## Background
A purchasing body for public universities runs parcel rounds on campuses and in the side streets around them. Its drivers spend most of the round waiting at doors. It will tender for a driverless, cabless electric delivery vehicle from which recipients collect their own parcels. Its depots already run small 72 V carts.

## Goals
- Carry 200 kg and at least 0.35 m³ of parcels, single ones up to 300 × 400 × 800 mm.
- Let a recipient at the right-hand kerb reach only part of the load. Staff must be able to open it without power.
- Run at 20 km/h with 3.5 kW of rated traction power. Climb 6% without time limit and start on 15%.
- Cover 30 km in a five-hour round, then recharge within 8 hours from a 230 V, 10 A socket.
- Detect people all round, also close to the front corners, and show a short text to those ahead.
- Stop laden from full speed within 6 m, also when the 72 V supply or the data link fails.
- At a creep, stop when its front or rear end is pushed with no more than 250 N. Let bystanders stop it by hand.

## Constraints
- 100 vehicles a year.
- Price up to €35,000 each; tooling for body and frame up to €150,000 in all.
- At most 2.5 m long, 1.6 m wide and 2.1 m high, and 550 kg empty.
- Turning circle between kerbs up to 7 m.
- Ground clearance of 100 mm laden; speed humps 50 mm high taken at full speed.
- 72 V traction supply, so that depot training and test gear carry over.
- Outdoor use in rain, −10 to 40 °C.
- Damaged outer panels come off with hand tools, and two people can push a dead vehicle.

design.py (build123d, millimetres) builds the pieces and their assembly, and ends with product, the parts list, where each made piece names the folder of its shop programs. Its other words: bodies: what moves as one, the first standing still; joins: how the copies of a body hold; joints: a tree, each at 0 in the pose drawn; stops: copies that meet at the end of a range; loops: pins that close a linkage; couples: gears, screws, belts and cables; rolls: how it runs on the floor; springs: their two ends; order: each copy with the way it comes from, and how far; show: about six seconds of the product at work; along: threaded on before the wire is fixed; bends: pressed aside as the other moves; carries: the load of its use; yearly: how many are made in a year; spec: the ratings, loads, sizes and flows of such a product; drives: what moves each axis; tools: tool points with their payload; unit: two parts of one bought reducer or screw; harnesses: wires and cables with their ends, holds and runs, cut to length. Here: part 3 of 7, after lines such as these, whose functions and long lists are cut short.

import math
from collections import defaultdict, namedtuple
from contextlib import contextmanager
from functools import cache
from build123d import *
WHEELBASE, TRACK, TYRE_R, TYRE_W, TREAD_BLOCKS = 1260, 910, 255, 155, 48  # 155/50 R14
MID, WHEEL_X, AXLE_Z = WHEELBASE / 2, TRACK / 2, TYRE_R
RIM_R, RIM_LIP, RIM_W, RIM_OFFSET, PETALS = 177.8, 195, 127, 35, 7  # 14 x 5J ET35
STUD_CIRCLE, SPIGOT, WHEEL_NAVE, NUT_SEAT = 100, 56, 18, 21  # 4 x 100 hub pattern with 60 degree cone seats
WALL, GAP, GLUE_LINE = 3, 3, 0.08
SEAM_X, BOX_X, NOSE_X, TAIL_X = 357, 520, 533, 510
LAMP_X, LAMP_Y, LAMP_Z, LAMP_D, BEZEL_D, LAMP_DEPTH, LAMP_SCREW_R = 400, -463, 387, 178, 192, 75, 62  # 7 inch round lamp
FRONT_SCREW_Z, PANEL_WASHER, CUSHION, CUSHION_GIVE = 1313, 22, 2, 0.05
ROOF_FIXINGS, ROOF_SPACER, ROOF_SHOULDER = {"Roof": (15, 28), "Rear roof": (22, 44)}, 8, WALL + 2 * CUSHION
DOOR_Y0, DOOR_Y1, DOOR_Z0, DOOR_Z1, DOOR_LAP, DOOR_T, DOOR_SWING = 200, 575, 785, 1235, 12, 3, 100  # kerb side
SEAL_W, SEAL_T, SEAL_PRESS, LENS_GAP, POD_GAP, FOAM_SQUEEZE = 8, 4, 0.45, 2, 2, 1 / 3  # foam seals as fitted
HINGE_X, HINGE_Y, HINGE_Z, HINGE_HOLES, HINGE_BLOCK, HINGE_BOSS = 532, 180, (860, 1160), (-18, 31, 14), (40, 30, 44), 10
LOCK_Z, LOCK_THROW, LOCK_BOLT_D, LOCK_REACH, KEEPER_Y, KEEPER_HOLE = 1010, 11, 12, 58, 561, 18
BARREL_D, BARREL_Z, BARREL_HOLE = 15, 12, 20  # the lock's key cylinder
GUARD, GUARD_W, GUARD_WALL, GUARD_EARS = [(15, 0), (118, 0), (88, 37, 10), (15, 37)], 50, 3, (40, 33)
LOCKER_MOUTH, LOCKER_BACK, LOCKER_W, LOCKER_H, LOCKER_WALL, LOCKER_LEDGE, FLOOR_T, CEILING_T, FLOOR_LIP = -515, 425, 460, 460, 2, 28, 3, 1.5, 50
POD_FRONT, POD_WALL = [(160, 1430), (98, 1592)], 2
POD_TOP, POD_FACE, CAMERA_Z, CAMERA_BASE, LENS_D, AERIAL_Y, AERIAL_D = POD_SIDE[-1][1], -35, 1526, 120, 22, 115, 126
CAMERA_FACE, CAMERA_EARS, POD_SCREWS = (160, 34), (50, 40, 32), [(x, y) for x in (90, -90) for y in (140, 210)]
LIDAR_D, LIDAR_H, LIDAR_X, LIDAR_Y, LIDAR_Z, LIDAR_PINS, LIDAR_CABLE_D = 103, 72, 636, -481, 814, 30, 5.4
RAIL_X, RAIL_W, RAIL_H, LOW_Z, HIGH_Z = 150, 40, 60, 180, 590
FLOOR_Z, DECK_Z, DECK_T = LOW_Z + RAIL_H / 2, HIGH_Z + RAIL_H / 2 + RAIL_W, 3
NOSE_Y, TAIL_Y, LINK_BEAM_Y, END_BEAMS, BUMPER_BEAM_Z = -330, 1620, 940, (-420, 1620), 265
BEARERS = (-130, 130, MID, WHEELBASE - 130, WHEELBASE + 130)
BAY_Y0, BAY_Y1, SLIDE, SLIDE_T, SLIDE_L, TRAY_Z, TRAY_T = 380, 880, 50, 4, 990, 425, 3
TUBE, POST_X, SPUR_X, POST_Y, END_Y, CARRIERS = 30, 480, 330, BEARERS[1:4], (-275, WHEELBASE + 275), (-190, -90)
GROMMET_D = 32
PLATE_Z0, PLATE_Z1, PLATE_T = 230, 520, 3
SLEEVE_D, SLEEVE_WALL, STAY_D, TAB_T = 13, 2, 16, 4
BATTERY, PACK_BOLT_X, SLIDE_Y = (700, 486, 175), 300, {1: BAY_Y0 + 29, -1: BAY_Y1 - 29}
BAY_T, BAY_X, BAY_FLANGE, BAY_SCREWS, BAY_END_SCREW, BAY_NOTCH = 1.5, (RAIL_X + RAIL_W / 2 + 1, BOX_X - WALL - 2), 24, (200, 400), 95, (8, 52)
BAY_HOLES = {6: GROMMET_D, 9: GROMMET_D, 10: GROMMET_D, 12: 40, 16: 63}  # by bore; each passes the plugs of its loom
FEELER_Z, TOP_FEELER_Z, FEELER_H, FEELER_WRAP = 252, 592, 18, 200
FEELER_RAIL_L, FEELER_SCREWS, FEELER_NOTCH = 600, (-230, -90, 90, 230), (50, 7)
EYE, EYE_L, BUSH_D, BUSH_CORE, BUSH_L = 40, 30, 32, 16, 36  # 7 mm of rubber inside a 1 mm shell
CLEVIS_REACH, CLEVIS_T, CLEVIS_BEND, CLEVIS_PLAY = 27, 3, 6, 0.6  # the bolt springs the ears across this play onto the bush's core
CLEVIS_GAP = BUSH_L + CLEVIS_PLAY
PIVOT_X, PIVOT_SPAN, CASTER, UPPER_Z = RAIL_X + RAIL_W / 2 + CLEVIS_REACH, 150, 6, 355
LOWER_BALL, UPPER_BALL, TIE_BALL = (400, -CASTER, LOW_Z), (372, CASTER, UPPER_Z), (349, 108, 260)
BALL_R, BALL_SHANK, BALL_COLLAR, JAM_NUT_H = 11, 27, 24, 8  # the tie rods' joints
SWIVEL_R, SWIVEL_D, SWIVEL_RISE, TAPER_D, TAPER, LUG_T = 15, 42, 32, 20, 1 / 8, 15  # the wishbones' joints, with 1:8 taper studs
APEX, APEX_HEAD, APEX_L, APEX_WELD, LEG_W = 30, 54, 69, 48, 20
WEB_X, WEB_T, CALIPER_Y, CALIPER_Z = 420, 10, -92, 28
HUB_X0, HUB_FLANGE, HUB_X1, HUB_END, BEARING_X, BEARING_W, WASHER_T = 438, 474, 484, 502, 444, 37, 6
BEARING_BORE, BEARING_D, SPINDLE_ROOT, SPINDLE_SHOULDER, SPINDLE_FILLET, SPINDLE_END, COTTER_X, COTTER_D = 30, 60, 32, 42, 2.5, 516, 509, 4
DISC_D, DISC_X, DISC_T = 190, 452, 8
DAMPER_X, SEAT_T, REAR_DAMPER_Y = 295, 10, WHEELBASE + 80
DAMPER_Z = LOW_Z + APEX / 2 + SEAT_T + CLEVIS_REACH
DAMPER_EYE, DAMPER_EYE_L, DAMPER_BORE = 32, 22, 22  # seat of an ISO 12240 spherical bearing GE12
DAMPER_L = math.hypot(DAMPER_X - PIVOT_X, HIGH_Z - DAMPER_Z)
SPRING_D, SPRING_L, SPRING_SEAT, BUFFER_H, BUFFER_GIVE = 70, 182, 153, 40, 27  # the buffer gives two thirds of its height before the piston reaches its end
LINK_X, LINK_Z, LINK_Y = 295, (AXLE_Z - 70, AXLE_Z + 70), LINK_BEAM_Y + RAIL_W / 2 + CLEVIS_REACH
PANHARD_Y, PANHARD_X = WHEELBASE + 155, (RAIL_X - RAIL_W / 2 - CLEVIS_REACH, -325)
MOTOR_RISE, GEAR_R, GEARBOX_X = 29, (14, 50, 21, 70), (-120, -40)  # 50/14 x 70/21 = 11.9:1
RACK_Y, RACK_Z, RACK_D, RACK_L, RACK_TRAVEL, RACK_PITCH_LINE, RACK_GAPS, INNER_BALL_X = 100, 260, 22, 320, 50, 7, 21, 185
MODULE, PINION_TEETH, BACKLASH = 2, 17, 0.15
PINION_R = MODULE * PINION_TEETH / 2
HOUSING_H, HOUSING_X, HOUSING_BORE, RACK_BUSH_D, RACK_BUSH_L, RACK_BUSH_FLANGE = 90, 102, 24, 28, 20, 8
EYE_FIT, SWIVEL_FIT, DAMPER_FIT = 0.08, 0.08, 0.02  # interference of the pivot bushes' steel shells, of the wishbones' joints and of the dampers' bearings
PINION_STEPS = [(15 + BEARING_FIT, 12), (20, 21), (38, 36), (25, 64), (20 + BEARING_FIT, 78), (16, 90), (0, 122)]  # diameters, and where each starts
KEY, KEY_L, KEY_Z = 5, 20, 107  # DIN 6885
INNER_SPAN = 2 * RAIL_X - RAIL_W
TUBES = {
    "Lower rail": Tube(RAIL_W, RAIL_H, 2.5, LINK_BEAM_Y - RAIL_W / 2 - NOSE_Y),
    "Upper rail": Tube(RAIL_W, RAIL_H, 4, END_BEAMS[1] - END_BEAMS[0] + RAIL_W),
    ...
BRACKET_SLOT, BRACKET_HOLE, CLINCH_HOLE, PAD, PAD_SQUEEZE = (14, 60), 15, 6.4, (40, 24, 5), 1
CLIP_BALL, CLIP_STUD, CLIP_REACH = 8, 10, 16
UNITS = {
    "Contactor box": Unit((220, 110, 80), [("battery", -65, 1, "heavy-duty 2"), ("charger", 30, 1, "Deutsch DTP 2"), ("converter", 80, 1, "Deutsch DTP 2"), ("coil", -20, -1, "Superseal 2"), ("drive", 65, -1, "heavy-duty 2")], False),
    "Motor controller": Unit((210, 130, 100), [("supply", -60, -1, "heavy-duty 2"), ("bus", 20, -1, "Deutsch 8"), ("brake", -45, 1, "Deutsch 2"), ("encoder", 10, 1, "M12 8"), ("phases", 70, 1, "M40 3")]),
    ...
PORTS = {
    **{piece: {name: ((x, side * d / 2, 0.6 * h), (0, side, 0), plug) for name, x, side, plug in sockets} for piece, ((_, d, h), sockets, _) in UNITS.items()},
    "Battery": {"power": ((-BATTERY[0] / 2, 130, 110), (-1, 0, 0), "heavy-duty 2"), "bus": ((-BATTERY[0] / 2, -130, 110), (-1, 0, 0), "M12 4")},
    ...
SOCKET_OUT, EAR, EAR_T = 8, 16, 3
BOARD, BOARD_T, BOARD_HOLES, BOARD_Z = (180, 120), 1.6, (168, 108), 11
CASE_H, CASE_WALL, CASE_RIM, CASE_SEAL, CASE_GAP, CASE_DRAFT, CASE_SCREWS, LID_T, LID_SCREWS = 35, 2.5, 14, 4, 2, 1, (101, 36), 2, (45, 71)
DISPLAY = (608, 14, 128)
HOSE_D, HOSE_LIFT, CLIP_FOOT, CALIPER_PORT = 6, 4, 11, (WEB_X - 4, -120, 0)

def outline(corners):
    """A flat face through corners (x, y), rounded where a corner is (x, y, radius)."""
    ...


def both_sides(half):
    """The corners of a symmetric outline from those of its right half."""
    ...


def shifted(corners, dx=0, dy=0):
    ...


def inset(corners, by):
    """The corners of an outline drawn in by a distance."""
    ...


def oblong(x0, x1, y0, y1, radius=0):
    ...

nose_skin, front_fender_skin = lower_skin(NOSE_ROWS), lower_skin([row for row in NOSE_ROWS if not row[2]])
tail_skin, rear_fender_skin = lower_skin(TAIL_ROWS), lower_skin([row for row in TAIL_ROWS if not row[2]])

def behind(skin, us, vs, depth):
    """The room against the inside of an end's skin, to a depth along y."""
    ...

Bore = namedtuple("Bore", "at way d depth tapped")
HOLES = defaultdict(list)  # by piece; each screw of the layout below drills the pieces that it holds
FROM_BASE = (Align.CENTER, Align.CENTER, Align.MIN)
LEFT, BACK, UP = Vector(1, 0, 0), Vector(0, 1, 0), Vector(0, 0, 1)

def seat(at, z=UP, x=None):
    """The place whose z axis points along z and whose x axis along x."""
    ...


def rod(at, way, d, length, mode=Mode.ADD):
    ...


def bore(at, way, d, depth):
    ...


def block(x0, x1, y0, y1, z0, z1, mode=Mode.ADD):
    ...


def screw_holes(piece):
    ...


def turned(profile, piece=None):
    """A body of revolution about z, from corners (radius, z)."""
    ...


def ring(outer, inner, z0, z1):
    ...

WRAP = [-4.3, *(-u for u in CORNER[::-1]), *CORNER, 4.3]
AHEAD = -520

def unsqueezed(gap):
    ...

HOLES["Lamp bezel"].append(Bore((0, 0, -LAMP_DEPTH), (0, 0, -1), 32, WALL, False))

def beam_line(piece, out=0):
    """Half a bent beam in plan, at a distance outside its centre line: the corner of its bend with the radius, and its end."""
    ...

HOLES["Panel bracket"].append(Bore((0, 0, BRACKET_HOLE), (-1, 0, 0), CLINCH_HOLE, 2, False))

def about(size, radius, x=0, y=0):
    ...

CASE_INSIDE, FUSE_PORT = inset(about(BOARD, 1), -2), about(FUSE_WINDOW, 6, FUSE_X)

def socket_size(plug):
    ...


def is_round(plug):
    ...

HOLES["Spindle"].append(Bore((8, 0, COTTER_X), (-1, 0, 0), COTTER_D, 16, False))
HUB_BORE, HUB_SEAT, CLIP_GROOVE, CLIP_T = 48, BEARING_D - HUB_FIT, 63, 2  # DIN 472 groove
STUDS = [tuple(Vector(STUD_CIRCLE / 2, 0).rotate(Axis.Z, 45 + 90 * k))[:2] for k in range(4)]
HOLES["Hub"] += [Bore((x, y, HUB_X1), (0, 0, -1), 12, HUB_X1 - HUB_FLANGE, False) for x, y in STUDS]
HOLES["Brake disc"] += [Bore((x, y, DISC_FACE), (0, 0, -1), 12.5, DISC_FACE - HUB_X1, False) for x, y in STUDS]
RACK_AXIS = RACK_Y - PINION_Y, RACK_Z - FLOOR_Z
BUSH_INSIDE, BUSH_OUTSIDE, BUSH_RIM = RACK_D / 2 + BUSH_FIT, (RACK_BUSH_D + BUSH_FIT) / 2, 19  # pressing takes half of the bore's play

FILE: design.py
def gear_face():
    """The pinion's involute teeth, one of them toward the rack."""
    pressure = math.radians(20)
    base, root, tip = PINION_R * math.cos(pressure), PINION_R - 1.25 * MODULE, PINION_R + MODULE

    def flank_point(r, tooth, side):
        roll = math.acos(base / max(r, base))
        half = (math.pi * MODULE / 2 - BACKLASH) / (2 * PINION_R) + math.tan(pressure) - pressure - math.tan(roll) + roll
        angle = 2 * math.pi * tooth / PINION_TEETH + side * half
        return r * math.cos(angle), r * math.sin(angle)
    radii = [base + (tip - base) * (k / 5) ** 2 for k in range(6)]
    with BuildSketch() as teeth:
        with BuildLine():
            for k in range(PINION_TEETH):
                for side in (-1, 1):
                    Line(flank_point(root, k, side), flank_point(base, k, side))
                    Spline(*(flank_point(r, k, side) for r in radii))
                ThreePointArc(*(flank_point(tip, k, side) for side in (-1, 0, 1)))
                ThreePointArc(flank_point(root, k, 1), flank_point(root, k + 0.5, 0), flank_point(root, k + 1, -1))
        make_face()
    return teeth.sketch


PINION_BLANK = [(0, PINION_STEPS[0][1]), *(corner for (d, z0), (_, z1) in zip(PINION_STEPS, PINION_STEPS[1:]) for corner in ((d / 2, z0), (d / 2, z1))), (0, PINION_STEPS[-1][1])]


def make_pinion():
    z0, z1 = PINION_STEPS[2][1], PINION_STEPS[3][1]
    with BuildPart() as part:
        add(turned(PINION_BLANK))
        with BuildSketch(Plane.XY.offset(z0)):
            Circle(PINION_R + 2 * MODULE)
            add(gear_face(), mode=Mode.SUBTRACT)
        extrude(amount=z1 - z0, mode=Mode.SUBTRACT)
        with BuildSketch(Plane.YZ.offset(KEY)):
            with Locations((0, KEY_Z)):
                SlotOverall(KEY_L, KEY, rotation=90)
        extrude(amount=KEY, mode=Mode.SUBTRACT)
        screw_holes("Pinion")
    return part.part


TIE_LINE = Vector(TIE_BALL) - Vector(INNER_BALL_X, RACK_Y, RACK_Z)
TIE_ROD_L, TIE_ROD_AF = TIE_LINE.length - 2 * BALL_SHANK, 22
HOLES["Tie rod"] += [Bore((0, 0, z), (0, 0, way), d, 28, True) for z, way, d in ((0, 1, 12), (TIE_ROD_L, -1, 16))]  # turning the rod on its outer joint sets the toe


def make_tie_rod():
    with BuildPart() as part:
        with BuildSketch():
            RegularPolygon(TIE_ROD_AF / 2, 6, major_radius=False)
        extrude(amount=TIE_ROD_L)
        screw_holes("Tie rod")
    return part.part


# ---- Bought running gear

BEAD, LIP_T = RIM_W / 2, 11.5


def sockets(piece):
    for at, out, plug in PORTS[piece].values():
        wide, high = socket_size(plug)
        with BuildSketch(Plane(seat(at, out))) as mouth:
            if is_round(plug):
                Circle(wide / 2)
            else:
                RectangleRounded(wide, high, 2)
        extrude(mouth.sketch, amount=SOCKET_OUT)


def cone_depth(d):
    """How far under the wheel's spot face its cone seat has that diameter."""
    return (NUT_SEAT - d) / 2 / math.tan(math.radians(30))


def make_wheel():
    face = BEAD + LIP_T
    spoke = [(30, 1), (95, 18), (152, 43, 30), (190, 30), (186, 48), (151, 51, 30), (93, 24), (30, 7)]
    with BuildPart() as part:
        add(turned([(RIM_LIP, face, 2), (RIM_LIP, BEAD), (RIM_R, BEAD), (RIM_R, 42), (161, 32), (161, 5), (RIM_R - 4, -15), (RIM_R, -42), (RIM_R, -BEAD), (RIM_LIP, -BEAD), (RIM_LIP, -face, 2),
                    (RIM_R + 8, -face), (RIM_R - 5, -BEAD), (RIM_R - 9, -17), (156, 3), (156, 35), (RIM_R - 5, 46), (RIM_R - 5, BEAD), (RIM_R + 8, face)]))
        with BuildSketch(Plane.XY.offset(face - 0.5)):
            with PolarLocations(0, PETALS, start_angle=100):
                add(outline(spoke))
                add(outline([(x, -y, *r) for x, y, *r in spoke]))
        extrude(amount=-23)
        add(ring(2 * TYRE_R, 2 * RIM_R, 0, BEAD), mode=Mode.SUBTRACT)
        rod((0, 0, RIM_OFFSET), UP, 138, WHEEL_NAVE + 2)
        add(turned([(0, RIM_OFFSET), (35, RIM_OFFSET), (35, face + 1, 4), (0, face + 1)]))  # centre cap
        bore((0, 0, RIM_OFFSET), UP, SPIGOT + 0.1, 32)
        for x, y in STUDS:
            bore((x, y, RIM_OFFSET), UP, 13, WHEEL_NAVE)
            bore((x, y, RIM_OFFSET + WHEEL_NAVE), UP, 27, 30)
            with Locations(seat((x, y, RIM_OFFSET + WHEEL_NAVE), -UP)):
                Cone(NUT_SEAT / 2, 6, cone_depth(12), align=FROM_BASE, mode=Mode.SUBTRACT)
    return part.part


def make_wheel_nut():
    with BuildPart() as part:
        add(hexagon(17, 14, 12))
        add(turned([(6, -cone_depth(14)), (7, -cone_depth(14)), (NUT_SEAT / 2, 0), (NUT_SEAT / 2, 2), (6, 2)]))
    return part.part


def make_tyre():
    half = TYRE_W / 2
    grooves = [corner for z in (36, 12) for corner in ((TYRE_R, z + 3), (TYRE_R - 6, z + 3), (TYRE_R - 6, z - 3), (TYRE_R, z - 3))]
    side = [(TYRE_R - 14, half - 12, 14), (215, half - 7, 20), (RIM_R + 12, BEAD - 12), (RIM_R, BEAD - 14), (RIM_R, BEAD), (RIM_LIP + 0.5, BEAD), (RIM_LIP + 2, half - 4), (218, half + 1, 60), (TYRE_R, half - 6, 18), *grooves]
    with BuildPart() as part:
        add(turned([*side, *((r, -z, *rounding) for r, z, *rounding in reversed(side))]))
        for z in (46, -half - 2):
            with BuildSketch(Plane.XY.offset(z)):
                with PolarLocations(TYRE_R, TREAD_BLOCKS, start_angle=3):
                    Rectangle(14, 4)
            extrude(amount=half - 44, mode=Mode.SUBTRACT)
    return part.part


def make_caliper():
    """About the axle: x along it, the pads ahead of it."""
    with BuildPart() as part:
        with BuildSketch(Plane.YZ.offset(WEB_X + WEB_T)):
            add(outline([(-73, -42, 8), (-73, 42, 8), (-104, 42, 10), (-120, 22, 15), (-120, -22, 15), (-104, -42, 10)]))
        extrude(amount=46)
        bore((DISC_X - 0.3, 0, 0), LEFT, DISC_D + 6, DISC_T + 0.6)
        rod(CALIPER_PORT, LEFT, 14, 30)  # M10 x 1 hose port
        screw_holes("Caliper")
    return part.part


def make_circlip():
    with BuildPart() as part:
        with BuildSketch():
            Circle(CLIP_GROOVE / 2)
            Circle(BEARING_D / 2 - 3, mode=Mode.SUBTRACT)
            with Locations((BEARING_D / 2, 0)):
                Rectangle(14, 16, mode=Mode.SUBTRACT)
        extrude(amount=CLIP_T)
    return part.part


def cored(d, length):
    """A shell on a core for an M10 bolt, whose chamfered ends lead it into its fork."""
    core = BUSH_CORE / 2
    end = [(5, BUSH_L / 2), (core - 0.5, BUSH_L / 2), (core, BUSH_L / 2 - 1), (core, length / 2), (d / 2 - 0.5, length / 2), (d / 2, length / 2 - 1)]
    return turned([*end, *((r, -z) for r, z in reversed(end))])


def make_pivot_bush():
    return cored(BUSH_D + EYE_FIT, EYE_L)


def make_damper_bearing():
    return cored(DAMPER_BORE + DAMPER_FIT, DAMPER_EYE_L)


def make_wheel_bearing_inner():
    r, corner = BEARING_BORE / 2, SPINDLE_FILLET + 0.5
    return turned([(r, 0, corner), (22, 0), (22, BEARING_W), (r, BEARING_W, corner)])


def make_swivel_socket():
    """The wheel's load draws its flange against the apex block."""
    r = (SWIVEL_D + SWIVEL_FIT) / 2
    with BuildPart() as part:
        add(turned([(0, -APEX / 2 - 4), (r + 3, -APEX / 2 - 4, 1), (r + 3, -APEX / 2), (r, -APEX / 2), (r, 7), (r - 0.5, 8), (0, 8)]))
        Sphere(SWIVEL_R + 0.05, mode=Mode.SUBTRACT)
    return part.part


SWIVEL_THREAD = SWIVEL_RISE + LUG_T - 1, SWIVEL_RISE + LUG_T + 22


def make_swivel_stud():
    start, end = SWIVEL_THREAD
    with BuildPart() as part:
        Sphere(SWIVEL_R)
        add(turned([(0, 0), (8, 0), (8, SWIVEL_R), (TAPER_D / 2, SWIVEL_RISE - 4), (TAPER_D / 2, SWIVEL_RISE), ((TAPER_D - TAPER * (start - SWIVEL_RISE)) / 2, start), (8, start), (8, end), (0, end)]))
    return part.part


def make_ball_socket():
    with BuildPart() as part:
        add(turned([(0, -16), (17, -16, 5), (17, 5, 2), (0, 5)]))
        rod((-13, 0, 0), -LEFT, 16, BALL_SHANK + 9)
        Sphere(BALL_R + 0.05, mode=Mode.SUBTRACT)
    return part.part


def ball_stud(collar, thread):
    with BuildPart() as part:
        Sphere(BALL_R)
        add(turned([(0, 0), (6, 0), (6, collar - 8), (9.5, collar - 4), (9.5, collar), (6, collar), (6, collar + thread), (0, collar + thread)]))
    return part.part


def make_axial_socket():
    shoulder = RACK_L / 2 - INNER_BALL_X
    with BuildPart() as part:
        add(turned([(0, shoulder - 18), (6, shoulder - 18), (6, shoulder), (15, shoulder), (15, 5, 3), (0, 5)]))
        Sphere(BALL_R + 0.05, mode=Mode.SUBTRACT)
    return part.part


def make_rack_gaiter():
    """From the flange of the rack's bush to the inner ball joint."""
    end = INNER_BALL_X - HOUSING_X
    folds = [(27 if k % 2 else 17, RACK_BUSH_FLANGE + 1 + 4.8 * k) for k in range(1, 14)]
    inside = [(BUSH_RIM, 0), (BUSH_RIM, RACK_BUSH_FLANGE + 1), *folds, (15, end - 7), (15, end)]
    return turned([*inside, *((r + 2.5, z) for r, z in reversed(inside))])


PISTON_Z, PISTON_H, ROD_THREAD = 170, 16, (327, 347)


def damper_body(coil):
    top = ROD_THREAD[0] - BUFFER_H + BUFFER_GIVE - coil.bump
    with BuildPart() as part:
        rod((0, -DAMPER_EYE_L / 2, 0), BACK, DAMPER_EYE, DAMPER_EYE_L)
        add(turned([(0, 10), (10, 10), (10, 26), (16, 32), (16, SPRING_SEAT - 12), (SPRING_D / 2 + 1, SPRING_SEAT - 5), (SPRING_D / 2 + 1, SPRING_SEAT), (22, SPRING_SEAT), (22, SPRING_SEAT + 8), (16, SPRING_SEAT + 8), (16, top), (0, top)]))
        bore((0, 0, PISTON_Z - coil.bump), UP, 26, coil.bump + PISTON_H + coil.rebound)
        bore((0, 0, PISTON_Z), UP, 14.1, top - PISTON_Z)
        bore((0, -DAMPER_EYE_L / 2, 0), BACK, DAMPER_BORE, DAMPER_EYE_L)
    return part.part


def make_bump_buffer():
    top = ROD_THREAD[0]
    return turned([(6.8, top - BUFFER_H), (12, top - BUFFER_H, 2), (17, top - BUFFER_H / 2), (17, top), (6.8, top)])


def make_damper_rod():
    return shaft([(25.9, PISTON_Z), (14, PISTON_Z + PISTON_H), (12, ROD_THREAD[0]), (0, ROD_THREAD[1])])


def make_damper_head():
    top, (z0, z1) = SPRING_SEAT + SPRING_L, ROD_THREAD
    with BuildPart() as part:
        add(turned([(0, z1 + 3), (6, z1 + 3), (6, z0), (22, z0), (22, top), (SPRING_D / 2 + 1, top), (SPRING_D / 2 + 1, top + 4), (10, top + 9), (10, DAMPER_L - 10), (0, DAMPER_L - 10)]))
        rod((0, -DAMPER_EYE_L / 2, DAMPER_L), BACK, DAMPER_EYE, DAMPER_EYE_L)
        bore((0, -DAMPER_EYE_L / 2, DAMPER_L), BACK, DAMPER_BORE, DAMPER_EYE_L)
    return part.part


# The rear axle and its gearing are drawn about the axle's middle.
TO_MOTOR = Vector(0, -math.cos(math.radians(MOTOR_RISE)), math.sin(math.radians(MOTOR_RISE)))
LAYSHAFT, MOTOR = TO_MOTOR * sum(GEAR_R[2:]), TO_MOTOR * sum(GEAR_R)
MOTOR_D, MOTOR_L, MOTOR_BOLTS, MOTOR_END = 150, 210, 62, 265
RELEASE_L, RELEASE_W, RELEASE_T, RELEASE_HUB, RELEASE_SWING = 140, 20, 5, 24, 30
RELEASE_STOP, RELEASE_STOP_D = 60, 8


def make_axle_housing():
    x0, x1 = GEARBOX_X
    half, outer = CLEVIS_GAP / 2, CLEVIS_GAP / 2 + CLEVIS_T
    damper_y, rod_y = REAR_DAMPER_Y - WHEELBASE, PANHARD_Y - WHEELBASE
    damper_z = DAMPER_Z - AXLE_Z
    with BuildPart() as part:
        rod((-WEB_X, 0, 0), LEFT, 56, 2 * WEB_X)
        with BuildSketch(Plane.YZ.offset(x0)):
            SlotCenterPoint((MOTOR.Y / 2, MOTOR.Z / 2), (MOTOR.Y, MOTOR.Z), 170)
        extrude(amount=x1 - x0)
        block(x1 - 22, x1, MOTOR.Y - 76, MOTOR.Y + 76, MOTOR.Z - 76, MOTOR.Z + 76)
        for side in (1, -1):
            rod((side * (WEB_X - 22), 0, 0), LEFT * side, 76, 60)  # bearing and seal
            block(side * WEB_X, side * (WEB_X + WEB_T), -108, 0, -42, 42)  # caliper flange
            for wall in (1, -1):
                block(side * LINK_X + wall * half, side * LINK_X + wall * outer, -20, 20, LINK_Z[0] - AXLE_Z - 16, LINK_Z[1] - AXLE_Z + 16)
            block(side * (DAMPER_X - outer), side * (DAMPER_X + outer), damper_y - outer, damper_y + outer, damper_z - 30, damper_z + 14)
            block(side * (DAMPER_X - outer), side * (DAMPER_X + outer), damper_y - half, damper_y + half, damper_z - 22, damper_z + 14, Mode.SUBTRACT)
            for wall in (1, -1):
                block(side * DAMPER_X + wall * half, side * DAMPER_X + wall * outer, 0, damper_y - half, damper_z - 30, damper_z + 14)
        block(PANHARD_X[1] - 46, PANHARD_X[1] - 24, 0, rod_y + outer, -18, 18)
        for wall in (1, -1):
            block(PANHARD_X[1] - 24, PANHARD_X[1] + 15, rod_y + wall * half, rod_y + wall * outer, -18, 18)
        bore((-500, 0, 0), LEFT, 30.1, 1000)
        for centre, r in ((Vector(), GEAR_R[3]), (LAYSHAFT, GEAR_R[1]), (MOTOR, GEAR_R[0])):
            bore(centre + LEFT * (x0 + 14), LEFT, 2 * r + 6, x1 - x0 - 28)
        bore(LAYSHAFT + LEFT * (x0 + 4), LEFT, 20.1, x1 - x0 - 8)
        bore(MOTOR + LEFT * (x0 + 4), LEFT, 25.1, x1 - x0)
        screw_holes("Axle housing")
    return part.part


def shaft(steps):
    """A stepped shaft along z from (diameter, where it starts); the last step gives its end."""
    return turned([(0, steps[0][1]), *(corner for (d, z0), (_, z1) in zip(steps, steps[1:]) for corner in ((d / 2, z0), (d / 2, z1))), (0, steps[-1][1])])


def half_shaft(inner):
    with BuildPart() as part:
        add(shaft([*inner, (50, WEB_X + 38.2), (126, HUB_FLANGE), (SPIGOT - 0.1, HUB_X1), (0, HUB_END)]))
        for x, y in STUDS:
            rod((x, y, HUB_X1), UP, 12, 40)
    return part.part


def make_half_shaft_left():
    return half_shaft([(2 * GEAR_R[3] - 0.4, GEARBOX_X[0] + 42), (30, GEARBOX_X[1] - 14.2)])  # with the final wheel and differential cage


def make_half_shaft_right():
    return half_shaft([(70, -GEARBOX_X[0] - 41.8), (30, -GEARBOX_X[0] - 14.2)])  # with its side gear


def make_layshaft():
    x0, x1 = GEARBOX_X
    return shaft([(20, x0 + 4.2), (2 * GEAR_R[1] - 0.4, x0 + 14.2), (2 * GEAR_R[2], x0 + 38), (20, x1 - 14.2), (0, x1 - 4.2)])


def make_input_pinion():
    x0, x1 = GEARBOX_X
    with BuildPart() as part:
        add(shaft([(25, x0 + 4.2), (2 * GEAR_R[0], x0 + 14.2), (25, x1 - 14.2), (0, x1 - 1)]))
        block(-7, 7, -7, 7, x1 - 28, x1, Mode.SUBTRACT)  # splines
    return part.part


def make_motor_stator():
    with BuildPart() as part:
        with BuildSketch():
            RectangleRounded(152, 152, 12)
        extrude(amount=12)
        with BuildSketch(Plane.XY.offset(12)):
            Circle(MOTOR_D / 2 - 7)
            with PolarLocations(MOTOR_D / 2 - 6, 24):
                Rectangle(12, 4)
        extrude(amount=MOTOR_L - 12)
        rod((0, 0, MOTOR_L), UP, 146, MOTOR_END - MOTOR_L)  # brake and encoder
        add(shaft([(RELEASE_HUB, MOTOR_END), (RELEASE_HUB + 10, MOTOR_END + RELEASE_T + 0.1), (0, MOTOR_END + RELEASE_T + 3)]))
        for turn, side in ((0, -1), (RELEASE_SWING, 1)):  # the release lever's stops
            rod(Vector(side * (RELEASE_W + RELEASE_STOP_D) / 2, -RELEASE_STOP, MOTOR_END).rotate(Axis.Z, turn), UP, RELEASE_STOP_D, RELEASE_T)
        block(-45, 45, 60, 116, 24, 162)  # terminal box
        bore((0, 0, 0), UP, 25.1, MOTOR_L + 40)
        bore((0, 0, 25), UP, 81, MOTOR_L - 50)
        sockets("Motor stator")
        screw_holes("Motor stator")
    return part.part


def make_brake_release():
    """Swung rearward from under the left sill, it cams the parking brake off and stays past centre, so that a dead vehicle can be pushed."""
    with BuildPart() as part:
        with BuildSketch(Plane.XY.offset(MOTOR_END + 0.05)):
            Circle(RELEASE_HUB)
            add(outline(oblong(-RELEASE_W / 2, RELEASE_W / 2, -RELEASE_L, 0, 8)))
            Circle(RELEASE_HUB / 2 + 0.05, mode=Mode.SUBTRACT)
        extrude(amount=RELEASE_T)
    return part.part


def make_motor_rotor():
    with BuildPart() as part:
        add(shaft([(25, 0), (80, 25.2), (25, MOTOR_L - 25.2), (0, MOTOR_L + 38)]))
        block(-7, 7, -7, 7, -26, 0)
    return part.part


STEER_BOLTS, OUTPUT_H = [(side * 62, RACK_AXIS[0]) for side in (1, -1)], 49

def make_steering_motor():
    with BuildPart() as part:
        block(-76, 76, -20, 44, 0, 10)
        add(turned([(0, 0), (48, 0), (48, 62, 8), (24, 62), (24, 78, 4), (0, 78)]))  # worm wheel and angle sensor
        rod((-44, 0, 44), -BACK, 40, 55)
        rod((-44, -55, 44), -BACK, 76, 115)  # motor
        block(-10, 70, -150, -40, 14, 66)  # controller
        bore((0, 0, 0), UP, 30.1, 50)
        bore((0, 0, 20), UP, 81, 24)
        bore((0, 0, 0), UP, 14, 78)
        sockets("Steering motor")
        screw_holes("Steering motor")
    return part.part


def make_steering_output():
    depth = PINION_STEPS[-1][1] - HOUSING_H
    with BuildPart() as part:
        add(shaft([(30, 2), (80, 20.2), (30, 43.8), (0, OUTPUT_H)]))
        bore((0, 0, 0), UP, PINION_STEPS[-2][0], depth)
        block(0, 10.3, -KEY / 2, KEY / 2, 0, depth, Mode.SUBTRACT)
        screw_holes("Steering output")
    return part.part


def make_key():
    with BuildPart() as part:
        with BuildSketch(Plane.YZ.offset(KEY)):
            with Locations((0, KEY_Z)):
                SlotOverall(KEY_L, KEY, rotation=90)
        extrude(amount=KEY)
    return part.part


BRAKE_PORTS = 85, 120


def make_brake_unit():
    with BuildPart() as part:
        block(-70, 70, -45, 45, 0, 8)
        block(-45, 45, -45, 45, 8, 100)  # ball screw and controller
        rod((0, 0, 100), UP, 76, 85)  # motor
        rod((0, 45, 50), BACK, 38, 95)  # tandem master cylinder
        block(-24, 24, 60, 125, 66, 108)  # reservoir
        rod((0, 92, 108), UP, 30, 10)
        for y in BRAKE_PORTS:
            rod((-26, y, 50), LEFT, 14, 52)  # M10 x 1 hose ports
        sockets("Brake unit")
        screw_holes("Brake unit")
    return part.part


# ---- Bought electrics and fittings

def ear_places(piece):
    w, d, _ = UNITS[piece].size
    return [(sx * (w + EAR) / 2, sy * (d / 2 - 12)) for sx, sy in ((1, 1), (-1, -1), (1, -1), (-1, 1))[:4 if w > 160 else 2]]


def boxed_unit(piece):
    (w, d, h), _, finned = UNITS[piece]
    with BuildPart() as part:
        with BuildSketch():
            RectangleRounded(w, d, 5)
        extrude(amount=h)
        block(-w / 2 - EAR, w / 2 + EAR, -d / 2, d / 2, 0, EAR_T)
        if finned:
            with Locations((0, 0, h)), GridLocations(14, 0, int(w / 14) - 1, 1):
                Box(8, d, 16, mode=Mode.SUBTRACT)
        sockets(piece)
        if piece in ("Router", "Receiver"):
            for side in (1, -1):
                rod((side * (w / 2 - 14), d / 2 - 14, h), UP, 9, 75)  # aerials
        screw_holes(piece)
    return part.part


HEADER_FLANGE = CASE_H - BOARD_Z - BOARD_T
HEADER_H = HEADER_FLANGE + LID_T + SOCKET_OUT


def board_header(plug):
    if is_round(plug):
        d, _ = socket_size(plug)
        return shaft([(d, 0), (d + 7, HEADER_FLANGE - 4), (d, HEADER_FLANGE), (0, HEADER_H)])
    shroud = about(socket_size(plug), 2)
    with BuildPart() as part:
        extrude(outline(shroud), amount=HEADER_H)
        with BuildSketch(Plane.XY.offset(HEADER_FLANGE)):
            add(outline(inset(shroud, -3.5)))
        extrude(amount=-4)
    return part.part


def make_fuse_cap():
    with BuildPart() as part:
        for z0, z1, lip in ((-1.5, 0, 1), (0, LID_T, 0), (LID_T, LID_T + 3, 4)):
            with BuildSketch(Plane.XY.offset(z0)):
                add(outline(inset(FUSE_PORT, -lip)))
            extrude(amount=z1 - z0)
        extrude(outline(inset(FUSE_PORT, 3)), amount=LID_T, both=True, mode=Mode.SUBTRACT)
    return part.part


def make_battery():
    w, d, h = BATTERY
    with BuildPart() as part:
        with BuildSketch():
            RectangleRounded(w, d, 10)
        extrude(amount=h)
        chamfer(part.edges().group_by(Axis.Z)[-1], 4)
        block(-w / 2 - 40, -w / 2, -70, 70, 90, 104)  # handle
        block(-w / 2 - 28, -w / 2, -58, 58, 90, 104, Mode.SUBTRACT)
        sockets("Battery")
        screw_holes("Battery")
    return part.part


def make_display():
    w, d, h = DISPLAY
    with BuildPart() as part:
        block(-w / 2, w / 2, -d, 0, 8, 8 + h)
        block(-w / 2, w / 2, 0, 26, TUBE / 2, TUBE / 2 + 2)
        sockets("Display")
        screw_holes("Display")
    return part.part


def make_lidar():
    r = LIDAR_D / 2
    return turned([(0, 0), (r, 0), (r, 14), (r - 4, 14), (r - 4, 56), (r, 56), (r, LIDAR_H, 3), (0, LIDAR_H)], "Lidar")


def round_unit(piece, profile):
    with BuildPart() as part:
        add(turned(profile, piece))
        sockets(piece)
    return part.part


def make_headlamp():
    return round_unit("Headlamp", [(0, -LAMP_DEPTH), (72, -LAMP_DEPTH), (82, -20), (LAMP_D / 2, -20), (LAMP_D / 2, -1), (84, -1), (84, -8), (0, -8)])


def lamp_lens(r):
    return turned([(0, -8), (r, -8), (r, -6), (r * 0.55, 0, r * 0.6), (0, 0)])


def make_stereo_camera():
    (w, h), (x, y, z) = CAMERA_FACE, CAMERA_EARS
    with BuildPart() as part:
        block(-w / 2, w / 2, 0, 28, -h / 2, h / 2)
        block(-x - 8, x + 8, 25, 28, h / 2, z)
        block(-x - 8, x + 8, 25, y + 8, z - EAR_T, z)
        for side in (1, -1):
            rod((side * CAMERA_BASE / 2, 0, 0), -BACK, LENS_D, POD_WALL + LENS_GAP)
        sockets("Stereo camera")
        screw_holes("Stereo camera")
    return part.part


def make_aerial():
    return round_unit("Aerial", [(0, -2), (8, -2), (8, 0), (AERIAL_D / 2, 0), (AERIAL_D / 2, 7, 5), (32, 20, 70), (0, 20)])


def panel_fitting(piece, d, proud, head=0):
    """A round fitting through a panel, its axis along z and its head outside."""
    back = PORTS[piece]["link"][0][2]
    return round_unit(piece, [(0, back), (d / 2, back), *([(d / 2, 0), (head / 2, 0)] if head else []), (max(d, head) / 2, proud, 1.5), (0, proud)])


def make_stop_button():
    return round_unit("Stop button", [(0, -45), (10, -45), (10, -14), (11, -14), (11, 0), (15, 0), (15, 12), (20, 14), (20, 26, 8), (0, 26)])


# A hinge is drawn about its pin, x outward and y toward the door. Its blind bosses are screwed from inside the locker.
FIXED_LEAF, DOOR_LEAF, LEAF_T, HINGE_PIN = BOX_X - HINGE_X, BOX_X + SEAL_T + DOOR_T - HINGE_X, 3, (5, 45)


def make_hinge_base():
    with BuildPart() as part:
        block(FIXED_LEAF, FIXED_LEAF + LEAF_T, -26, 0, -25, 25)
        for side in (1, -1):
            rod((FIXED_LEAF, HINGE_HOLES[0], side * HINGE_HOLES[2]), LEFT, 12, HINGE_BOSS)
            rod((0, 0, side * 14.1), UP * side, 10, 10.9)
            block(FIXED_LEAF, 0, -5, 0, side * 14.1, side * 25)
            with Locations(Rot(0, 0, -DOOR_SWING)):  # the open leaf bears on these horns
                block(DOOR_LEAF + LEAF_T, 4, 0, 16, side * 19, side * 25)
        bore((0, 0, 25), -UP, *HINGE_PIN)  # blind, so that the pin cannot be driven out
        screw_holes("Hinge base")
    return part.part


def make_hinge_leaf():
    with BuildPart() as part:
        rod((0, 0, -14), UP, 10, 28)
        block(DOOR_LEAF, DOOR_LEAF + LEAF_T, 0, 8, -14, 14)
        block(DOOR_LEAF, DOOR_LEAF + LEAF_T, 8, 40, -25, 25)
        for side in (1, -1):
            rod((DOOR_LEAF, HINGE_HOLES[1], side * HINGE_HOLES[2]), LEFT, 12, HINGE_BOSS)
        bore((0, 0, -14), UP, HINGE_PIN[0] + 0.1, 28)
        screw_holes("Hinge leaf")
    return part.part


def make_lock():
    with BuildPart() as part:
        block(-14, 14, -32, 32, 0, 3)
        block(-14, 14, -15, 15, 0, 45)
        face = POST_X - BOX_X - 3
        rod((face, 0, BARREL_Z), LEFT, BARREL_D, -face - 14)  # a key in this cylinder draws the bolt without power
        block(face, face + 5, -4, 4, BARREL_Z - 1, BARREL_Z + 1, Mode.SUBTRACT)
        bore((0, 0, 4), UP, 14.1, 20 + LOCK_THROW)
        bore((0, 0, 4), UP, LOCK_BOLT_D + 0.1, 45)
        sockets("Lock")
        screw_holes("Lock")
    return part.part


def make_lock_bolt():
    """The closing door pushes it back by its bevel."""
    with BuildPart() as part:
        add(shaft([(14, 4 + LOCK_THROW), (LOCK_BOLT_D, 24 + LOCK_THROW), (0, LOCK_REACH)]))
        split(bisect_by=Plane((LOCK_BOLT_D / 2 - 0.5, 0, LOCK_REACH), z_dir=(-1, 0, 1)), keep=Keep.BOTTOM)
    return part.part


def make_lock_cover():
    """Keeps parcels off the lock's plug and lead; its ramp lets them slide past."""
    (mouth, _), (x, y) = GUARD[0], GUARD_EARS
    with BuildPart() as part:
        with BuildSketch(Plane.XZ):
            add(outline(GUARD))
        extrude(amount=GUARD_W / 2, both=True)
        offset(amount=-GUARD_WALL, openings=[part.faces().sort_by(axis)[0] for axis in (Axis.X, Axis.Z)], kind=Kind.INTERSECTION)
        with BuildSketch():
            with Locations((x, 0)):
                RectangleRounded(2 * (x - mouth) - 20, 2 * y + 16, 6)
                Rectangle(2 * (x - mouth), GUARD_W - 2 * GUARD_WALL, mode=Mode.SUBTRACT)
        extrude(amount=GUARD_WALL)
        screw_holes("Lock cover")
    return part.part


def grommet(d, hole=GROMMET_D, lip=1.5, t=WALL):
    r = hole / 2
    return turned([(d / 2, -2), (r, -2), (r + lip, -0.5), (r + lip, 0), (r, 0), (r, t), (r + 2.5 * lip, t), (r + 2.5 * lip, t + 2, 1), (d / 2, t + 2)])


def bay_grommet(d):
    return grommet(d, BAY_HOLES[d], t=BAY_T)


def contact_strip(piece, skin, spans, beam_y, z, beam=None):
    """Its contacts lie along its whole front, and its sponge backs them on the rail and on the bent ends of a beam. Drawn about the middle of its lower rear edge."""
    half, face = FEELER_RAIL_L / 2, RAIL_W / 2 + BAY_T
    edge = [(half, 0)]
    if beam:
        knee, end = shifted(beam_line(beam, RAIL_W / 2), 0, face)
        edge += [(half, BAY_T), knee, end, (NOSE_X + WALL, end[1])]
    with BuildPart() as part:
        with BuildSketch():
            add(outline(both_sides([*edge, (edge[-1][0], AHEAD - beam_y)])))
        extrude(amount=FEELER_H)
        with Locations((0, face - beam_y, -z)):
            add(behind(skin, WRAP[1:-1], spans, FEELER_WRAP), mode=Mode.INTERSECT)
        sockets(piece)
    return part.part


def make_nose_contact():
    return contact_strip("Nose contact", nose_skin, range(6), END_BEAMS[0], FEELER_Z, "Bumper beam")


def make_tail_contact():
    return contact_strip("Tail contact", tail_skin, range(4), WHEELBASE - TAIL_Y - RAIL_W / 2, FEELER_Z, "Tail beam")


def make_nose_top_contact():
    return contact_strip("Nose top contact", nose_skin, range(14, 17), END_BEAMS[0], TOP_FEELER_Z)


def make_tail_top_contact():
    return contact_strip("Tail top contact", tail_skin, range(9, 13), WHEELBASE - END_BEAMS[1], TOP_FEELER_Z)


TRIM_L = LOCKER_H - FLOOR_LIP - 14


def make_edge_trim():
    with BuildPart() as part:
        with BuildSketch(Plane.YZ):
            add(outline(oblong(-8, 4, -2, CEILING_T + 2, 1.5)))
            add(outline(oblong(-9, 0, 0.2, CEILING_T - 0.2)), mode=Mode.SUBTRACT)
        extrude(amount=TRIM_L / 2, both=True)
    return part.part


def washer_screw(name, washer, seal, shoulder=0):
    """A button screw with its bonded sealing washer."""
    _, d, length = screw_sizes(name)
    with BuildPart() as part:
        with Locations((0, 0, CUSHION)):
            add(make_screw(f"ISO7380 M{d:g}x{length + CUSHION:g}"))
        add(turned([(0, 0), (seal / 2, 0), (washer / 2, 0.4), (washer / 2, CUSHION), (0, CUSHION)]))
        if shoulder:
            rod((0, 0, 0), -UP, ROOF_SPACER, shoulder)
    return part.part


def make_security_screw():
    return washer_screw(SCREWS["Security screw"], PANEL_WASHER, 14)


def roof_screw(kind):
    """Its shoulder stands on the stay, so that it squeezes its sponge by a third and does not nip the roof."""
    _, washer = ROOF_FIXINGS[kind]
    return washer_screw(SCREWS[f"{kind} screw"], washer, washer - 1, ROOF_SHOULDER)


def roof_seat(kind):
    return ring(ROOF_FIXINGS[kind][1], ROOF_SPACER + 0.4, 0, CUSHION)


def roof_seal(kind):
    return ring(ROOF_FIXINGS[kind][1], ROOF_SPACER, 0, unsqueezed(CUSHION))


def make_clip_stud():
    with BuildPart() as part:
        rod((0, 0, -5), UP, 5, 5 + CLIP_STUD)
        add(hexagon(10, 3, 0))
        with Locations((0, 0, CLIP_STUD)):
            Sphere(CLIP_BALL / 2)
    return part.part


def make_clip_socket():
    mouth, neck = CLIP_STUD - 6, 0.42 * CLIP_BALL
    with BuildPart() as part:
        add(turned([(0, CLIP_STUD), (neck, CLIP_STUD), (neck, mouth + 2), (neck + 2, mouth), (9, mouth), (9, CLIP_REACH - 3), (15, CLIP_REACH - 2), (15, CLIP_REACH + GLUE_LINE), (0, CLIP_REACH + GLUE_LINE)]))
        with Locations((0, 0, CLIP_STUD)):
            Sphere(CLIP_BALL / 2, mode=Mode.SUBTRACT)
    return part.part


def make_hose_clip():
    with BuildPart() as part:
        block(0, CLIP_FOOT + 6, -6, 6, 0, 2)
        rod((0, -6, HOSE_LIFT), BACK, 2 * HOSE_LIFT, 12)
        bore((0, -6, HOSE_LIFT), BACK, HOSE_D, 12)
        screw_holes("Hose clip")
    return part.part


# ---- Standard parts

PITCH = {3: 0.5, 4: 0.7, 5: 0.8, 6: 1, 8: 1.25, 10: 1.5, 12: 1.75, 16: 2}
CLEARANCE = {2.9: 3.2, 4: 4.5, 4.2: 4.8, 4.8: 5.5, 5: 5.5, 6: 6.6, 8: 9, 10: 10.2, 12: 12.2}
PILOT, STEEL_PILOT = {2.9: 2.3, 4.2: 3.3, 4.8: 3.8}, 4.1  # in plastics; DIN 7975 for ST4.8 in 2 mm steel
ACROSS_FLATS = {5: 8, 8: 13, 10: 16, 12: 18, 16: 24}
HEADS = {"ISO4762": {5: (8.5, 5), 6: (10, 6), 8: (13, 8), 10: (16, 10)}, "ISO7380": {5: (9.5, 2.75), 6: (10.5, 3.3)}, "ISO7045": {4: (8, 3.1)}, "TAPPING": {2.9: (5.6, 2.4), 4.2: (8, 3.5), 4.8: (9.1, 4)}}
NUT_HEIGHTS = {5: (4.7, 6.2), 8: (6.8, 9.2), 10: (8.4, 11.4), 12: (10.8, 14.4), 16: (14.8, 19.6)}


def screw_sizes(name):
    """Standard, diameter and length from a name such as ISO4017 M8x20."""
    standard, sizes = name.split()
    return standard, *map(float, sizes.lstrip("M").split("x"))


def hexagon(across, height, d, collar=0):
    """A nut, or with d = 0 a head."""
    with BuildPart() as part:
        with BuildSketch():
            RegularPolygon(across / 2, 6, major_radius=False)
        extrude(amount=height)
        if collar:
            rod((0, 0, 0), UP, across * 0.88, collar)
        if d:
            bore((0, 0, 0), UP, d, max(height, collar))
    return part.part


def socket_head(standard, d):
    across, height = HEADS[standard][d]
    dome = 0.65 * across
    with BuildPart() as part:
        rod((0, 0, 0), UP, across, height)
        if standard == "ISO7380":
            with Locations((0, 0, height + 0.4 - dome)):
                Sphere(dome, mode=Mode.INTERSECT)
        else:
            chamfer(part.edges().sort_by(Axis.Z)[-1], 0.5 if standard == "ISO4762" else height / 3)
        with Locations((0, 0, height / 2)):
            add(hexagon(0.6 * d, height, 0), mode=Mode.SUBTRACT)
    return part.part


def make_screw(name):
    standard, d, length = screw_sizes(name)
    with BuildPart() as part:
        rod((0, 0, 0), -UP, d, length)
        add(hexagon(ACROSS_FLATS[d], 0.65 * d, 0) if standard == "ISO4017" else socket_head(standard, d))
    return part.part


def make_lock_nut(d):
    return hexagon(ACROSS_FLATS[d], NUT_HEIGHTS[d][0], d, NUT_HEIGHTS[d][1])


# ---- Layout: every copy with its place, body, joins and screws, in the order of assembly

PLACES, BODIES, JOINS, ORDER = defaultdict(list), defaultdict(list, frame=[]), [], [[]]
JOINTS, LOOPS, STOPS, SPRINGS, BENDS, GAITERS, ON_PRESS = [], [], [], [], [], {}, {}
HOME, TAIL = Location(), Pos(0, WHEELBASE) * Rot(0, 0, 180)
SIDES = ((1, "left"), (-1, "right"))
SCREWS = {  # a machine screw that has no lock nut takes medium thread locker
    "Pivot bolt": "ISO4017 M10x60", "Frame bolt": "ISO4762 M8x90", "Caliper bolt": "ISO4017 M10x25", "Flange bolt": "ISO4762 M8x25", "Housing bolt": "ISO4017 M8x20",
    "Long bolt": "ISO4017 M8x50", "Link bolt": "ISO4017 M8x60", "Centre screw": "ISO7380 M6x30", "Mast screw": "ISO4762 M5x110", "Plate screw": "ISO7380 M5x10", "Foot screw": "ISO7380 M6x16", "Lamp screw": "ISO7380 M5x14",
    "Pack bolt": "ISO4017 M8x16", "Arch bolt": "ISO4762 M8x40", "Body screw": "ISO7380 M5x14", "Hinge screw": "ISO4762 M5x50", "Cover screw": "ISO7380 M5x6", "Rail screw": "ISO7045 M4x6",
    "Security screw": "ISO7380 M5x12", "Case screw": "ISO4762 M5x45", "Board screw": "TAPPING 2.9x9.5", "Sheet screw": "TAPPING 4.8x13", "Arm screw": "TAPPING 4.2x25",
    "Pod screw": "TAPPING 4.8x19", "Bay screw": "ISO7045 M4x5", "Skirt screw": "ISO7045 M4x8", **{f"{kind} screw": "ISO7380 M6x16" for kind in ROOF_FIXINGS},
}


def piece_of(copy):
    return copy.rpartition("-")[0]


def place_of(copy):
    return PLACES[piece_of(copy)][int(copy.rpartition("-")[2]) - 1]


def point(place, *at):
    return (place * Pos(*at)).position


def heading(place, way):
    return point(place, *way) - place.position


def on_side(side, at):
    x, y, z = at
    return Vector(side * x, y, z)


def copy(piece, place, body="frame", **joins):
    """Sets a copy down and gives its name; joins such as weld=[...] name what it is joined to."""
    PLACES[piece].append(place)
    name = f"{piece}-{len(PLACES[piece])}"
    BODIES[body].append(name)
    JOINS.extend([name, other, how] for how, others in joins.items() for other in others)
    return name


def step(copies, *moves, **more):
    """The copies go on together, by straight moves that are given from their place outward."""
    first = Vector(moves[0])
    way = {"path": [list(move) for move in moves]} if len(moves) > 1 else {"from": list(first.normalized()), "travel": first.length}
    ORDER[-1].append({"put": list(copies), **way, **more})


def fit(piece, place, move, body="frame", **joins):
    name = copy(piece, place, body, **joins)
    step([name], *(move if isinstance(move, list) else [move]))
    return name


@contextmanager
def aside(group, *moves, **more):
    """What is fitted within is built aside, and then goes on as one."""
    ORDER.append([])
    yield
    steps = ORDER.pop()
    ORDER[-1].append({"group": group, "steps": steps})
    step([f"@{group}"], *moves, **more)


def nutted(piece, place, *moves, body="frame", **joins):
    """A sheet that has its clinch nuts or studs pressed in before it goes on."""
    with aside(f"{piece.lower()} {len(PLACES[piece]) + 1}", *moves):
        name = fit(piece, place, UP * 50, body, **joins)
        ON_PRESS[name] = ORDER[-1]
    return name


def clinch(sheet, at, out, piece="Clinch nut", hole=CLINCH_HOLE, way=1, body="frame"):
    """Pressed into the face of a sheet that looks toward out."""
    drill(sheet, at, -out, hole, DECK_T)
    name = copy(piece, seat(at, out * way), body, press=[sheet])
    ON_PRESS[sheet].append({"put": [name], "from": list(out), "travel": 20})
    return name


def drill(name, at, way, d, depth, tapped=False):
    """A hole in the piece of that copy, given in the vehicle's frame."""
    home = place_of(name).inverse()
    at, way = point(home, *at), heading(home, way)
    known = HOLES[piece_of(name)]
    if not any(h.d == d and min((Vector(h.at) - end).length for end in (at, at + way * depth)) < 0.05 for h in known):
        known.append(Bore(tuple(round(v, 4) for v in at), tuple(round(v, 7) for v in way), d, depth, tapped))


def fasten(screw, heads, out, through, into=None, grip=0, body="frame", then=(), nuts_then=(), hole=None, **more):
    """Screws whose heads bear at heads and face out, through a grip of some copies into another, into its clinch nuts or into lock nuts. then: their further way out; hole: one with more play."""
    standard, d, length = screw_sizes(SCREWS[screw])
    for at in map(Vector, heads):
        for name in through:
            drill(name, at + out * 0.5, -out, hole or CLEARANCE[d], (grip or length) + 1)
        if into in ON_PRESS:
            clinch(into, at - out * grip, -out)
        elif into and standard == "TAPPING":
            drill(into, at - out * grip, -out, STEEL_PILOT if piece_of(into) in TUBES else PILOT[d], length + 1)
        elif into:
            drill(into, at - out * grip, -out, d, length - grip + 2 * PITCH[d], True)
    step([copy(screw, seat(at, out), body) for at in heads], out * (length + 5), *then, **more)
    if grip and not into:
        step([copy(f"Lock nut M{d:g}", seat(Vector(at) - out * grip, -out), body) for at in heads], -out * (length - grip + 2), *nuts_then)


def centred(piece, middle, way, x=None):
    """The place of a tube whose middle lies there."""
    return seat(Vector(middle) - way * (TUBES[piece].length / 2), way, x)


def clevis(pivot, out, axis, on, body="frame", piece="Clevis"):
    return fit(piece, seat(Vector(pivot) - out * CLEVIS_REACH, out, axis), out * 60, body, weld=[on])


def sleeve(bar, x, y):
    """Welded upright through a box section, so that a bolt cannot crush it."""
    height = TUBES[piece_of(bar)].h
    foot = Vector(x, y, place_of(bar).position.Z - height / 2)
    drill(bar, foot, UP, SLEEVE_D + 0.2, height)
    fit("Short sleeve" if height == TUBE else "Long sleeve", Pos(foot), UP * 60, weld=[bar])


def rivet_nut(bar, at, out):
    """Set in one wall of a box section; gives the place on its head."""
    drill(bar, at, -out, 7, 13)
    fit("Rivet nut", seat(at, out), out * 20, crimp=[bar])  # drawn without the bulge behind the wall
    return Vector(at) + out


def pivot_bolt(at, axis, fork, body="frame", then=()):
    grip = CLEVIS_GAP + 2 * CLEVIS_T
    fasten("Pivot bolt", [Vector(at) + axis * (grip / 2)], axis, [fork], grip=grip, body=body, nuts_then=then)


def bush(at, axis, eye, body, piece="Pivot bush"):
    # Its steel core is clamped in the fork, and the joint is the give of its rubber or the turn of its ball
    fit(piece, seat(at, axis), axis * 45, body, press=[eye])


def joint(name, kind, on, at, axis, **more):
    JOINTS.append({"name": name, "type": kind, "on": on, "moves": name, "at": list(Vector(at)), "axis": list(axis), **more})


def loop(a, b, at, axis=None):
    LOOPS.append({"between": [a, b], "at": list(Vector(at)), **({"axis": list(axis)} if axis else {"type": "ball"})})


# Main frame: MIG welded in a jig, then powder coated.
LOWER = {1: fit("Lower rail", seat((RAIL_X, NOSE_Y, LOW_Z), BACK), UP * 100)}
TIES = [fit("Cross tie", centred("Cross tie", (0, y, FLOOR_Z - 4 - RAIL_W / 2), LEFT), UP * 100, weld=[LOWER[1]]) for y in (NOSE_Y + RAIL_W / 2, CASTER + PIVOT_SPAN, MID)]
LOWER[-1] = fit("Lower rail", seat((-RAIL_X, NOSE_Y, LOW_Z), BACK), -LEFT * 100, weld=TIES)
STEERING_PLATE = fit("Steering plate", Pos(0, 0, FLOOR_Z - 4), UP * 100, weld=[*LOWER.values(), *TIES[:2]])
UPRIGHT_Y = NOSE_Y + RAIL_W / 2, CASTER - PIVOT_SPAN, CASTER + PIVOT_SPAN, BAY_Y0 - RAIL_W / 2, BAY_Y1 + RAIL_W / 2
UPRIGHTS = {s: [fit("Upright", Pos(s * RAIL_X, y, FLOOR_Z), UP * 100, weld=[LOWER[s]]) for y in UPRIGHT_Y] for s, _ in SIDES}
SLIDES = {(z, end): fit("Slide rail", seat((0, y, z), LEFT * end, BACK * end), LEFT * 1000, weld=[UPRIGHTS[s][k] for s, _ in SIDES]) for z in (FLOOR_Z, TRAY_Z) for end, y, k in ((1, BAY_Y0, 3), (-1, BAY_Y1, 4))}
UPPER = {s: fit("Upper rail", seat((s * RAIL_X, END_BEAMS[0] - RAIL_W / 2, HIGH_Z), BACK), UP * 100, weld=UPRIGHTS[s]) for s, _ in SIDES}
LINK_BEAMS = [fit("Link beam", centred("Link beam", (0, LINK_BEAM_Y, z), LEFT), BACK * 100, weld=on) for z, on in zip(LINK_Z, (LOWER.values(), [UPRIGHTS[s][4] for s, _ in SIDES]))]
ROD_HANGER = fit("Upright", Pos(RAIL_X, PANHARD_Y, FLOOR_Z), -UP * 100, weld=[UPPER[1]])
fit("Brace", seat((INNER_SPAN / 2, PANHARD_Y, HIGH_Z - INNER_SPAN), UP - LEFT, UP + LEFT), BACK * 300, weld=[ROD_HANGER, UPPER[-1]])
TAIL_HANGERS = {s: fit("Upright", Pos(s * RAIL_X, TAIL_Y - RAIL_W / 2, FLOOR_Z), -UP * 100, weld=[UPPER[s]]) for s, _ in SIDES}
BEARER = {y: fit(piece, centred(piece, (0, y, DECK_Z - RAIL_W / 2), LEFT), UP * 100, weld=UPPER.values()) for piece, ys in (("Deck bearer", BEARERS), ("End beam", END_BEAMS)) for y in ys}
BOLTED_BEARERS = [y for y in BEARERS if y != MID]
for s, _ in SIDES:
    for y in BOLTED_BEARERS:
        sleeve(BEARER[y], s * SPUR_X, y)


def cross_plate(side, y, thickness):
    """The place of an upright plate drawn for the left side, its front face at y."""
    return seat((0, y + thickness * (side > 0), 0), -BACK * side, LEFT * side)


def level_plate(side, z, thickness):
    """The place of a level plate drawn for the left side; on the right it is turned over."""
    return seat((0, 0, z + thickness * (side < 0)), UP * side, LEFT * side)


LAMP_PLATES = {s: fit("Lamp plate", cross_plate(s, NOSE_Y - PLATE_T, PLATE_T), -BACK * 150, weld=[UPRIGHTS[s][0]]) for s, _ in SIDES}
STUBS = [fit("Bumper stub", seat((s * (RAIL_X + 5), NOSE_Y - PLATE_T, BUMPER_BEAM_Z), -BACK), -BACK * 100, weld=[LAMP_PLATES[s]]) for s, _ in SIDES]
BUMPER_BEAMS = [fit(piece, seat((0, y, BUMPER_BEAM_Z), UP, UP.cross(way)), way * 100, weld=on)
                for piece, y, way, on in (("Bumper beam", END_BEAMS[0], -BACK, STUBS), ("Tail beam", TAIL_Y + RAIL_W / 2, BACK, TAIL_HANGERS.values()))]
FORKS = {}  # the two forks of a wishbone are welded on one gauge bar, which sets their line and their span
for s, _ in SIDES:
    for end, upright in ((-1, UPRIGHTS[s][1]), (1, UPRIGHTS[s][2])):
        FORKS["Lower", s, end] = clevis((s * PIVOT_X, end * PIVOT_SPAN - CASTER, LOW_Z), LEFT * s, BACK, LOWER[s], piece="Rail clevis")
        FORKS["Upper", s, end] = clevis((s * PIVOT_X, end * PIVOT_SPAN + CASTER, UPPER_Z), LEFT * s, BACK, upright)
    for axle, y in (("Front", -CASTER), ("Rear", REAR_DAMPER_Y)):
        FORKS[axle, s] = clevis((s * PIVOT_X, y, HIGH_Z), LEFT * s, BACK, UPPER[s], piece="Rail clevis")
    for z, beam in zip(LINK_Z, LINK_BEAMS):
        FORKS["Link", s, z] = clevis((s * LINK_X, LINK_Y, z), BACK, LEFT, beam)
FORKS["Rod"] = clevis((PANHARD_X[0], PANHARD_Y, AXLE_Z), -LEFT, BACK, ROD_HANGER)
